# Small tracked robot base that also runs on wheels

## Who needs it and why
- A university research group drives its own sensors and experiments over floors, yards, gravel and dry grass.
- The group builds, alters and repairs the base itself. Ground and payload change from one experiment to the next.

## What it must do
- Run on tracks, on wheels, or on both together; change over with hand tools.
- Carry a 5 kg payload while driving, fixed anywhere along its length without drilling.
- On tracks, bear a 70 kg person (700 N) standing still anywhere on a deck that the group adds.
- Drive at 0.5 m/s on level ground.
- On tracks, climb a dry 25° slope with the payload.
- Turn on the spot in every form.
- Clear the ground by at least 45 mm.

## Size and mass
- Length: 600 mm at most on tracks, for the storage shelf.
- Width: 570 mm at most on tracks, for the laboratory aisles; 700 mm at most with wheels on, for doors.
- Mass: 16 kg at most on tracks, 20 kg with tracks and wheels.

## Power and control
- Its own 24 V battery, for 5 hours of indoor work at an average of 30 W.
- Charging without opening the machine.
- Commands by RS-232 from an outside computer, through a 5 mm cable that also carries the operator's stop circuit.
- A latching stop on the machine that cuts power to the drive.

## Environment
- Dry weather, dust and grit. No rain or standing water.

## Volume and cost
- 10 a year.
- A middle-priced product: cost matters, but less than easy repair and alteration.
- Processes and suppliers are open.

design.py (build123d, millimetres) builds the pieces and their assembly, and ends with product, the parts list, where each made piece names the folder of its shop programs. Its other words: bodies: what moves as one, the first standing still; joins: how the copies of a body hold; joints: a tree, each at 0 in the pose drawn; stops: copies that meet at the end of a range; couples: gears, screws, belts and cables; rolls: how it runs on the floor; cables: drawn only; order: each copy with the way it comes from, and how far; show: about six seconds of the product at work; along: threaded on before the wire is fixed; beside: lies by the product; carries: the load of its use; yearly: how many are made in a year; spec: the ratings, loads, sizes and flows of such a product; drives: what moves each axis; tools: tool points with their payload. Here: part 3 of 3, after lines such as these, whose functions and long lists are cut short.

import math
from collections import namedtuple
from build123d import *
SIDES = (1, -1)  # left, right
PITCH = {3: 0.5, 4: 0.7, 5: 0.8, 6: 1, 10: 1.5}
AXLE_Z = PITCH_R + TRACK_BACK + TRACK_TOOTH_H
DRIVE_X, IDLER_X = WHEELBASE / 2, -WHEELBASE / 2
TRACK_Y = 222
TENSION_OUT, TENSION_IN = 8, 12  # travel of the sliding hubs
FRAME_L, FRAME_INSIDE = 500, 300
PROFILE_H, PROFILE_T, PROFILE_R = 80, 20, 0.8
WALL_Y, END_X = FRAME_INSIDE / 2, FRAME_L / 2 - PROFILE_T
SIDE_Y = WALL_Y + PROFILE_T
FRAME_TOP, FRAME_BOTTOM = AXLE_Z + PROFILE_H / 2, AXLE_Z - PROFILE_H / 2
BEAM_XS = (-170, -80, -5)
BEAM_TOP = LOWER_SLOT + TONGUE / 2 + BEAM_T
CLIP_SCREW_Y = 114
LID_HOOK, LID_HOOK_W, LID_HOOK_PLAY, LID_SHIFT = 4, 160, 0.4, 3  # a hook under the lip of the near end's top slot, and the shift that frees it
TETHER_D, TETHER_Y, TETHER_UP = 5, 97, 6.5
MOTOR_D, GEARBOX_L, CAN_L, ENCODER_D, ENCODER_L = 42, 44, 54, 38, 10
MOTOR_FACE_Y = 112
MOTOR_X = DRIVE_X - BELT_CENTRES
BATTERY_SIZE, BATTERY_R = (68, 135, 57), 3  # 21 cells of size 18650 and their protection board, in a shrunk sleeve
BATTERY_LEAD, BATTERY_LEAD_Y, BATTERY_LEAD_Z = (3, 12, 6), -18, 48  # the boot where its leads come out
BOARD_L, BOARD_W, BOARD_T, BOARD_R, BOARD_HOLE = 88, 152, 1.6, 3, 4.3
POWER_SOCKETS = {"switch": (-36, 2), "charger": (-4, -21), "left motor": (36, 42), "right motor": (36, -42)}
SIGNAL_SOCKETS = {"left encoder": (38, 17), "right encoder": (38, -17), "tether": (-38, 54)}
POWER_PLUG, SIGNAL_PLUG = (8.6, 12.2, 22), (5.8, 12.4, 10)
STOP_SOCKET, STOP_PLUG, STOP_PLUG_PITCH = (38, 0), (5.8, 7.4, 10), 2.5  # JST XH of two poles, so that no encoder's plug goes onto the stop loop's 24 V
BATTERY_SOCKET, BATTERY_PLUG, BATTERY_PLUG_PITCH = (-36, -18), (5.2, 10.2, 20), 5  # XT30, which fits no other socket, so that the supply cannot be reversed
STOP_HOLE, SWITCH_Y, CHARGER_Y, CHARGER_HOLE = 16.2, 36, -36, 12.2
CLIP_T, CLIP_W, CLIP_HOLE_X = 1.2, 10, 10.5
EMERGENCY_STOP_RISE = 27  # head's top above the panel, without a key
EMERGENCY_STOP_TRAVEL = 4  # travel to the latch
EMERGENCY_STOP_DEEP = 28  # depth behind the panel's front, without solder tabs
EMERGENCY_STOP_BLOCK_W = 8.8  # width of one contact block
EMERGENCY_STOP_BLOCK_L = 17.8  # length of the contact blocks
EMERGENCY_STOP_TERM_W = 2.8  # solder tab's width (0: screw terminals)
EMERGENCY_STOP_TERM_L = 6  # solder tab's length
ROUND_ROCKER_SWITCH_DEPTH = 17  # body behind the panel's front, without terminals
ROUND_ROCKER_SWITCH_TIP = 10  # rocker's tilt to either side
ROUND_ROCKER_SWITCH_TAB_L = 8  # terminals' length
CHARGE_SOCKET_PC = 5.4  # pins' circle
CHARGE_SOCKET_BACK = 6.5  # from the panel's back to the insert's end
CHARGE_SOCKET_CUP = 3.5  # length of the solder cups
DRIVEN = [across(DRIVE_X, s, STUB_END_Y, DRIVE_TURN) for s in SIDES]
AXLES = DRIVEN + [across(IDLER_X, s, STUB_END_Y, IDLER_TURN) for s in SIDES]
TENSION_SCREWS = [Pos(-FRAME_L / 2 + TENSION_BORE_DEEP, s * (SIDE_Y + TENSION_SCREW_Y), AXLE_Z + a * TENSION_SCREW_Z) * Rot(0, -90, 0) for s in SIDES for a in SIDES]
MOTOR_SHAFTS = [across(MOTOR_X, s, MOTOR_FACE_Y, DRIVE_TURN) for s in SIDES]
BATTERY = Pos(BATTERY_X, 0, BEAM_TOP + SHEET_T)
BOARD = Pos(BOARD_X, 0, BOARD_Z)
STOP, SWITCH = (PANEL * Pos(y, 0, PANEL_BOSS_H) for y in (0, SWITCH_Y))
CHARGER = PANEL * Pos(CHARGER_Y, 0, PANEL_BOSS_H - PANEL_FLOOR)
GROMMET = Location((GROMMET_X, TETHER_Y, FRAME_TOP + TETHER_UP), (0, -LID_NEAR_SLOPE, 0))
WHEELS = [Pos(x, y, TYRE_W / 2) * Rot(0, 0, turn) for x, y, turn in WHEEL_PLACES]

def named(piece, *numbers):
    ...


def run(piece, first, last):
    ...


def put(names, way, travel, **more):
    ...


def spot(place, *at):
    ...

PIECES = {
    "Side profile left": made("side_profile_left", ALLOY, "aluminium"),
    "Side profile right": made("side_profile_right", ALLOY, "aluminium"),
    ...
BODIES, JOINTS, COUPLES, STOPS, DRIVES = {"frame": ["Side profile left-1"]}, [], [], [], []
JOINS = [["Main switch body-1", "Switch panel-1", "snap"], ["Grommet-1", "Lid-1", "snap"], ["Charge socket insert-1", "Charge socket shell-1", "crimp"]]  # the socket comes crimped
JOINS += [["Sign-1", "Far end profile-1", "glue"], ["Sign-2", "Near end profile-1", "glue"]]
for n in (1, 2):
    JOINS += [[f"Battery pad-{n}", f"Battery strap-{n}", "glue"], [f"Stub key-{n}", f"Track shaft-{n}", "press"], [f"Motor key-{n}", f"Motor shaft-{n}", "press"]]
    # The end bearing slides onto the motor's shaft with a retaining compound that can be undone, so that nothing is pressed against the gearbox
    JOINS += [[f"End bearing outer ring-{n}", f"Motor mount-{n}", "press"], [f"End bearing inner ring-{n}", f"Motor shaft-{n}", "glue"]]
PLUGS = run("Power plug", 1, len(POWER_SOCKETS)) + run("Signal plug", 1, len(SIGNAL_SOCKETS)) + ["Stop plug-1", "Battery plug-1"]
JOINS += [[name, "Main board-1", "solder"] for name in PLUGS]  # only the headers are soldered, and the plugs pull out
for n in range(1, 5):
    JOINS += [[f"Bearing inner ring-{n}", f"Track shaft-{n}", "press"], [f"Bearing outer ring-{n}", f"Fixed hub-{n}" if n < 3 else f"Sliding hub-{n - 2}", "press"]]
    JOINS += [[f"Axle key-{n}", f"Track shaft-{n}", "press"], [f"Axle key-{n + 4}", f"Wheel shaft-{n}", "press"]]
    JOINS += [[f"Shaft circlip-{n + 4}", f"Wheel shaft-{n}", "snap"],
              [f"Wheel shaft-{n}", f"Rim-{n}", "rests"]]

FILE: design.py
def axle_copies(n):
    return ([f"{piece}-{n}" for piece in ("Track shaft", "Bearing inner ring", "Shaft circlip", "Axle key", "Track pulley", "Axle washer", "Axle screw")]
            + run("Flange ring", 2 * n - 1, 2 * n) + run("Ring screw", 8 * n - 7, 8 * n))


for n, (s, side) in enumerate(zip(SIDES, ("left", "right")), 1):
    drive, idler, motor, slide = (f"{side} {part}" for part in ("drive", "idler", "motor", "tension"))
    BODIES[drive] = axle_copies(n) + [f"{piece}-{n}" for piece in ("Shaft pulley", "Stub key", "Pulley screw")]
    BODIES[slide] = [f"Sliding hub-{n}", f"Bearing outer ring-{n + 2}", f"Bore circlip-{n + 2}", *run("Hub bolt", 2 * n + 3, 2 * n + 4), *run("Slot nut", 2 * n + 13, 2 * n + 14)]
    BODIES[idler] = axle_copies(n + 2)
    BODIES[motor] = [f"{piece}-{n}" for piece in ("Motor shaft", "Motor key", "Motor pulley", "End bearing inner ring")] + [f"Pulley screw-{n + 2}"]
    JOINTS += [
        {"name": drive, "type": "hinge", "on": "frame", "moves": drive, "at": [DRIVE_X, s * TRACK_Y, AXLE_Z], "axis": [0, 1, 0]},
        {"name": slide, "type": "slide", "on": "frame", "moves": slide, "at": [IDLER_X, s * SIDE_Y, AXLE_Z], "axis": [-1, 0, 0], "range": [-TENSION_IN, TENSION_OUT],
         "holds_by": [f"Sliding hub-{n}", f"Side profile {side}-1"]},
        {"name": idler, "type": "hinge", "on": slide, "moves": idler, "at": [IDLER_X, s * TRACK_Y, AXLE_Z], "axis": [0, 1, 0]},
        {"name": motor, "type": "hinge", "on": "frame", "moves": motor, "at": [MOTOR_X, s * MOTOR_FACE_Y, AXLE_Z], "axis": [0, 1, 0]}]
    # A fitted track is taut at 0; the outward travel is a reserve for a stretched track, and its stop is met only with the track off
    STOPS += [{"joint": slide, "at": end, "between": [f"Sliding hub-{n}", f"Side profile {side}-1"]} for end in (-TENSION_IN, TENSION_OUT)]
    COUPLES += [{"follows": motor, "drive": drive, "between": [f"Motor pulley-{n}", f"Shaft pulley-{n}"], "belt": f"Motor belt-{n}"},
                {"follows": idler, "drive": drive, "between": [f"Track pulley-{n + 2}", f"Track pulley-{n}"], "belt": f"Track-{n}"}]
    # The speed is unloaded, and half of it is left at rated torque. The motor would stall at 10.7 N m and 6 A; the board's limit of 4.5 A gives the peak
    DRIVES += [{"joint": drive, "by": [f"Gearbox-{n}", f"Motor shaft-{n}"], "rated": 5.35, "peak": 7.8, "speed": 72 * 6, "brake": False}]
    for k, level in ((2 * n - 1, "upper"), (2 * n, "lower")):
        screw = f"{side} {level} tension screw"
        BODIES[screw] = [f"Tension screw-{k}", f"Tension nut-{k}"]
        JOINTS += [{"name": screw, "type": "hinge", "on": "frame", "moves": screw, "at": spot(TENSION_SCREWS[k - 1], 0, 0, 0), "axis": [1, 0, 0]}]
        COUPLES += [{"follows": screw, "drive": slide, "ratio": 360 / PITCH[5], "between": [f"Tension screw-{k}", f"Sliding hub-{n}"]}]

BODIES |= {"stop button": ["Stop button head-1"], "main switch": ["Main switch rocker-1"]}
JOINTS += [{"name": "stop button", "type": "slide", "on": "frame", "moves": "stop button", "at": spot(STOP, 0, 0, EMERGENCY_STOP_RISE), "axis": [-1, 0, 0], "range": [0, EMERGENCY_STOP_TRAVEL],
            "holds_by": ["Stop button head-1", "Stop button body-1"]},
           {"name": "main switch", "type": "hinge", "on": "frame", "moves": "main switch", "at": spot(SWITCH, 0, 0, 0), "axis": [0, -1, 0], "range": [0, 2 * ROUND_ROCKER_SWITCH_TIP],
            "holds_by": ["Main switch rocker-1", "Main switch body-1"]}]


def lead(d, colour, *way):
    """A lead on the frame through (point, direction) pairs."""
    return {"d": d, "finish": f"{colour} plastic", "through": [["frame", list(point), list(direction)] for point, direction in way]}


def on_plug(name, pole=0):
    """Where a lead leaves a plug of the board, upward."""
    (x, y), size = (POWER_SOCKETS[name], POWER_PLUG) if name in POWER_SOCKETS else (SIGNAL_SOCKETS[name], SIGNAL_PLUG)
    return spot(BOARD, x, y + 2.5 * pole, BOARD_T + size[2]), TOP


def on_stop_plug(pole):
    """Where a lead of the stop loop leaves its plug, upward."""
    return spot(BOARD * Pos(*STOP_SOCKET), 0, pole * STOP_PLUG_PITCH / 2, BOARD_T + STOP_PLUG[2]), TOP


def on_battery_plug(pole):
    """Where a lead of the battery enters its plug, from above."""
    return spot(BOARD * Pos(*BATTERY_SOCKET), 0, pole * BATTERY_PLUG_PITCH / 2, BOARD_T + BATTERY_PLUG[2]), BELOW


def on_battery(pole):
    """Where a lead leaves the battery."""
    return spot(BATTERY, BATTERY_SIZE[0] / 2 + BATTERY_LEAD[0], BATTERY_LEAD_Y + 2.5 * pole, BATTERY_LEAD_Z), AHEAD


AHEAD, BACK, LEFT, RIGHT, TOP, BELOW = (1, 0, 0), (-1, 0, 0), (0, 1, 0), (0, -1, 0), (0, 0, 1), (0, 0, -1)
LOOM_Z, CLIP_Y, CLIP_Z = FRAME_TOP - 4, CLIP_SCREW_Y - CLIP_HOLE_X, BEAM_TOP + CLIP_T + TETHER_D / 2
STOP_TAB_Z = (EMERGENCY_STOP_BLOCK_L - 1.6 * EMERGENCY_STOP_TERM_W) / 2
MOTOR_PLUG_X, MOTOR_PLUG_Y = MOTOR_X - (ENCODER_D + ENCODER_L) / 2, MOTOR_FACE_Y - GEARBOX_L - CAN_L - ENCODER_L / 2

# Rails
#   24 V (21 to 29.4), 9 A peak: 189 Wh pack with its own protection, XT30 plug, 10 A blade fuse on the board, main switch; leads of 1.5 mm2
#   charging, 29.4 V, 2 A: from the panel's socket through a diode and the blade fuse, with the lid on and the main switch on or off; the socket's pins are dead
#   24 V motor rail: from the 24 V rail through the stop relay's 16 A contact. A resistor across the contact precharges the rail's capacitors, and is
#     too weak to turn a motor; the controller gives it 4 s with the bridges off before it arms the relay
#   24 V control feed: from the 24 V rail through a 0.5 A resettable fuse, for the converter and the stop loop
#   5 V, 1 A: converter on the board, for the controller, the gate drivers, the line driver and both encoders
# Loads and inputs
#   left and right motor: an H-bridge of four 35 A MOSFETs each, by a red and a black lead from their power plugs. A shunt, a comparator and the gate
#     driver chop each bridge at 4.5 A; the controller reads the same shunt, ramps every reversal, and cuts a motor whose current would overheat it
#   left and right encoder: controller inputs, by a grey four-core lead each
#   stop button: in series with the stop relay's coil, by two yellow leads on a two-pole plug; the controller must arm the relay anew after it is released
#   commands: RS-232 line driver, by the white tether, whose computer stands outside; its fourth core takes the relay's coil through the operator's own stop
CABLES = []
for pole, colour in zip(SIDES, ("red", "black")):
    CABLES += [
        lead(2.6, colour, on_battery(pole), on_battery_plug(pole)),
        lead(2.6, "red", on_plug("switch", pole), ((-45, 9 + 2.5 * pole, LOOM_Z), AHEAD), ((MOTOR_X, SWITCH_Y + 2 * pole, LOOM_Z - 4), AHEAD),
             ((188, SWITCH_Y, AXLE_Z + 3.5 * pole + 3), AHEAD), (spot(SWITCH, 0, 3.5 * pole, -ROUND_ROCKER_SWITCH_DEPTH - ROUND_ROCKER_SWITCH_TAB_L), AHEAD)),
        lead(1.8, colour, on_plug("charger", pole), ((-15, -26 + 2.5 * pole, LOOM_Z), AHEAD), ((MOTOR_X, CHARGER_Y + 2 * pole, LOOM_Z - 4), AHEAD),
             ((200, CHARGER_Y + 2.5 * pole, AXLE_Z + 3), AHEAD), (spot(CHARGER, pole * CHARGE_SOCKET_PC / 2, 0, -CHARGE_SOCKET_BACK - CHARGE_SOCKET_CUP), AHEAD)),
        lead(1.5, "yellow", on_stop_plug(pole), ((30, 2 * pole, LOOM_Z - 8), AHEAD), ((MOTOR_X, 2 * pole, LOOM_Z - 8), AHEAD),
             ((182, -4, AXLE_Z + STOP_TAB_Z * pole + 3), AHEAD),
             (spot(STOP, -EMERGENCY_STOP_BLOCK_W / 2, STOP_TAB_Z * pole, -EMERGENCY_STOP_DEEP - EMERGENCY_STOP_TERM_L), AHEAD))]
for s, side in zip(SIDES, ("left", "right")):
    CABLES += [lead(2.2, colour, on_plug(f"{side} motor", pole), ((18, s * 38 + 2.5 * pole, LOOM_Z - 2), AHEAD), ((MOTOR_PLUG_X, s * MOTOR_PLUG_Y, AXLE_Z + 5 + 2 * pole), AHEAD))
               for pole, colour in zip(SIDES, ("red", "black"))]
    CABLES += [lead(3.5, "grey", on_plug(f"{side} encoder"), ((16, s * 16, LOOM_Z - 12), AHEAD), ((MOTOR_PLUG_X, s * MOTOR_PLUG_Y, AXLE_Z - 5), AHEAD))]
CABLES += [lead(TETHER_D, "white", on_plug("tether"), ((-58, 66, LOOM_Z - 6), (1, 0.6, 0)), ((-44, 94, CLIP_Z + 18), (0, 1, -0.6)), ((BEAM_XS[1] + 10, CLIP_Y, CLIP_Z), BACK),
                ((BEAM_XS[1] - 10, CLIP_Y, CLIP_Z), BACK), ((BEAM_XS[0] - 6, CLIP_Y, CLIP_Z), BACK), ((-202, 103, AXLE_Z + 20), (-0.3, -0.1, 1)),
                (spot(GROMMET, 0, 0, -4), (-1, 0, 0.35)), (spot(GROMMET, 0, 0, 4), (-1, 0, 0.35)), ((-256, 99, 142), (-1, 0.2, -0.05)),
                ((-296, 110, 140), (-1, 0.3, -0.08)), ((-385, 140, 125), (-1, 0.1, -0.25)), ((-489, 117, 90), (-1, -0.3, -0.7)), ((-590, 90, TETHER_D / 2), (-1, -0.3, -0.2)))]


def corner(end, first, way):
    """An end profile with its two corner holders, pushed in between the sides."""
    steps = [{"put": [f"{end} profile-1"]}, put([f"Corner holder-{first}"], LEFT, 50), put([f"Corner holder-{first + 1}"], RIGHT, 50)]
    if end == "Far end":
        steps[1:1] = [put(run("Slot nut", 19, 22) + run("Lid nut", 1, 2), LEFT, 280)]
    return [{"group": end, "steps": steps}, put([f"@{end}"], way, 70), put(run("Holder screw", 2 * first - 1, 2 * first + 2), [-v for v in way], 25),
            put(run("Holder screw", 2 * first + 7, 2 * first + 8), RIGHT, 25), put(run("Holder screw", 2 * first + 9, 2 * first + 10), LEFT, 25)]


def axle_unit(n, hub_name, out, back):
    """A shaft with its bearing, pressed into its hub and bolted to the frame."""
    shaft = [{"put": [f"Track shaft-{n}"]}, put([f"Bearing inner ring-{n}", f"Bearing outer ring-{n}"], back, 80), put([f"Shaft circlip-{n}"], back, 60)]
    unit = [{"put": [hub_name]}, {"group": f"shaft {n}", "steps": shaft}, put([f"@shaft {n}"], out, 90), put([f"Bore circlip-{n}"], out, 70)]
    return [{"group": f"axle {n}", "steps": unit}, put([f"@axle {n}"], out, 70), put(run("Hub bolt", 2 * n - 1, 2 * n), out, 40)]


def radial(place):
    return [round(v, 4) for v in place.x_axis.direction]


ORDER = [{"put": ["Side profile left-1", "Side profile right-1"]},
         put(run("Beam carrier", 1, 6) + run("Slot nut", 1, 18), BACK, FRAME_L), *corner("Near end", 3, BACK), *corner("Far end", 1, AHEAD),
         put(run("Carrier screw", 1, 6), RIGHT, 25), put(run("Carrier screw", 7, 12), LEFT, 25),
         put(run("Beam", 1, 3), TOP, 70), put(run("Beam screw", 1, 12), TOP, 70), put(["Beam link-1"], BELOW, 40), put(run("Link screw", 1, 4), BELOW, 40)]
for n, out, back in ((1, LEFT, RIGHT), (2, RIGHT, LEFT)):
    ORDER += [*axle_unit(n, f"Fixed hub-{n}", out, back), *axle_unit(n + 2, f"Sliding hub-{n}", out, back),
              {"group": f"tensioner {n}", "steps": [{"put": [f"Tensioner-{n}"]}, put(run("Tension screw", 2 * n - 1, 2 * n), BACK, 70), put(run("Tension nut", 2 * n - 1, 2 * n), AHEAD, 60)]},
              put([f"@tensioner {n}"], BACK, 70), put([f"Tensioner screw-{n}"], out, 30),
              put([f"Stub key-{n}"], radial(DRIVEN[n - 1]), 15), put([f"Shaft pulley-{n}"], back, 40), put([f"Pulley screw-{n}"], radial(DRIVEN[n - 1]), 30),
              {"group": f"motor {n}", "steps": [
                  {"put": [f"Motor plate-{n}"]}, put([f"{piece}-{n}" for piece in ("Gearbox", "Motor", "Encoder", "Motor shaft")], back, 50),
                  put(run("Motor screw", 4 * n - 3, 4 * n), out, 45), put([f"Motor key-{n}"], radial(MOTOR_SHAFTS[n - 1]), 15), put([f"Motor pulley-{n}"], out, 40),
                  put([f"Pulley screw-{n + 2}"], radial(MOTOR_SHAFTS[n - 1]), 30),
                  {"group": f"mount {n}", "steps": [{"put": [f"Motor mount-{n}"]}, put([f"End bearing outer ring-{n}", f"End bearing inner ring-{n}"], back, 35)]},
                  put([f"@mount {n}"], out, 40), put(run("Plate screw", 3 * n - 2, 3 * n), back, 25)]},
              # The endless belt is hung on the motor's pulley before the mount goes on, is slipped over the axle's, and is drawn taut by sliding the mount
              put([f"@motor {n}"], TOP, 90), {"put": [f"Motor belt-{n}"], "in_place": "wound"}, put(run("Mount screw", 4 * n - 3, 4 * n), back, 25)]
    for k in (n, n + 2):
        ORDER += [put([f"Axle key-{k}"], radial(AXLES[k - 1]), 15),
                  {"group": f"pulley {k}", "steps": [{"put": [f"Track pulley-{k}"]}, put([f"Flange ring-{2 * k - 1}"], back, 15), put(run("Ring screw", 8 * k - 7, 8 * k - 4), back, 20)]},
                  put([f"@pulley {k}"], out, 70), put([f"Axle washer-{k}"], out, 15), put([f"Axle screw-{k}"], out, 30)]
    ORDER += [put([f"Track-{n}"], out, 70), put(named("Flange ring", 2 * n, 2 * n + 4), out, 20), put(run("Ring screw", 8 * n - 3, 8 * n) + run("Ring screw", 8 * n + 13, 8 * n + 16), out, 20)]
ORDER += [put(["Battery tray-1"], TOP, 70), put(["Battery-1"], TOP, 70)]
for n in (1, 2):
    ORDER += [{"group": f"strap {n}", "steps": [{"put": [f"Battery strap-{n}"]}, put([f"Battery pad-{n}"], BELOW, 70)]}, put([f"@strap {n}"], TOP, 70)]
ORDER += [put(run("Strap screw", 1, 4) + run("Standoff", 1, 8) + run("Cable clip", 1, 2), TOP, 70), put(run("Clip screw", 1, 2), TOP, 70),
          {"group": "board", "steps": [{"put": ["Main board-1"]}, put(PLUGS, TOP, 30)]},
          put(["@board"], TOP, 60), put(run("Board screw", 1, 8), TOP, 50),
          {"group": "panel", "steps": [{"put": ["Switch panel-1"]}, put(["Stop button body-1", "Stop button head-1"], AHEAD, 50), put(["Stop button nut-1"], BACK, 20),
                                       put(["Stop button contacts-1"], BACK, 20), put(["Main switch body-1", "Main switch rocker-1"], AHEAD, 40),
                                       put(["Charge socket shell-1", "Charge socket insert-1", "Charge socket pins-1"], BACK, 30), put(["Charge socket nut-1"], AHEAD, 15)]},
          {"put": ["@panel"], "path": [[-40, 0, 0], [0, 0, 90]]}, put(run("Panel screw", 1, 4), BACK, 30), put(["Bottom cover-1"], BELOW, 30), put(run("Cover screw", 1, 12), BELOW, 20),
          # The grommet rides on the tether, and slips into the lid's open notch as the lid is set down
          {"group": "lid", "steps": [{"put": ["Lid-1"]}, put(["Grommet-1"], [-v for v in radial(GROMMET)], 20)]},
          {"put": ["@lid"], "path": [[-LID_SHIFT, 0, 0], [0, 0, 40]]}, put(run("Lid screw", 1, 2), TOP, 30),
          put(["Sign-1"], AHEAD, 30), put(["Sign-2"], BACK, 30)]
for n in range(1, 5):
    ORDER += [{"group": f"wheel {n}", "steps": [
        {"put": [f"Wheel shaft-{n}"]}, put([f"Axle key-{n + 4}"], radial(WHEELS[n - 1]), 15),
        put([f"Tyre-{n}", f"Rim-{n}"], BELOW, 60), put([f"Shaft circlip-{n + 4}"], BELOW, 15), put([f"Wheel bolt-{n}"], BELOW, 100)]},
        put([f"@wheel {n}"], TOP, 60)]
ORDER += [put(run("Wheel belt", 1, 2), TOP, 60), put(["T-handle key-1"], TOP, 20)]

product = {
    "name": "Configurable tracked and wheeled robot base",
    "yearly": 10,
    "pieces": PIECES,
    "bodies": BODIES,
    "joins": JOINS,
    "joints": JOINTS,
    "stops": STOPS,
    "couples": COUPLES,
    "drives": DRIVES,
    "rolls": {"along": [1, 0, 0], "wheels": [["left drive", "Track pulley-1"], ["right drive", "Track pulley-2"], ["left idler", "Track pulley-3"], ["right idler", "Track pulley-4"]]},
    "tools": [{"on": "Side profile left-1", "at": [0, WALL_Y + PROFILE_T / 2, FRAME_TOP], "payload_kg": 5}],  # an estimate; on slot 6 nuts in this open top slot, or shared with the one opposite
    "carries": [{"on": ["Side profile left-1", "Side profile right-1"], "newtons": 700}],
    "beside": [name for piece in ("Tyre", "Rim", "Wheel shaft", "Wheel bolt") for name in run(piece, 1, 4)] + run("Axle key", 5, 8) + run("Shaft circlip", 5, 8) + run("Wheel belt", 1, 2) + ["T-handle key-1"],
    "cables": CABLES,
    "order": ORDER,
    "show": [{"move": {"left tension": -TENSION_IN, "right tension": -TENSION_IN}, "seconds": 0.8}, {"move": {"left tension": 0, "right tension": 0}, "seconds": 0.8},
             {"move": {"roll": 600}, "seconds": 2.2}, {"move": {"roll": 0}, "seconds": 2.2}],
    "spec": {"grams": 13082, "volts": 24, "watts": 30, "run_hours": 5,  # on tracks and indoors; outdoors up to 53 W for 3 h, at rated torque 144 W; the wheel set adds 3 kg
             "loads": [{"joint": drive["joint"], "newton_metres": drive["rated"]} for drive in DRIVES]},
}
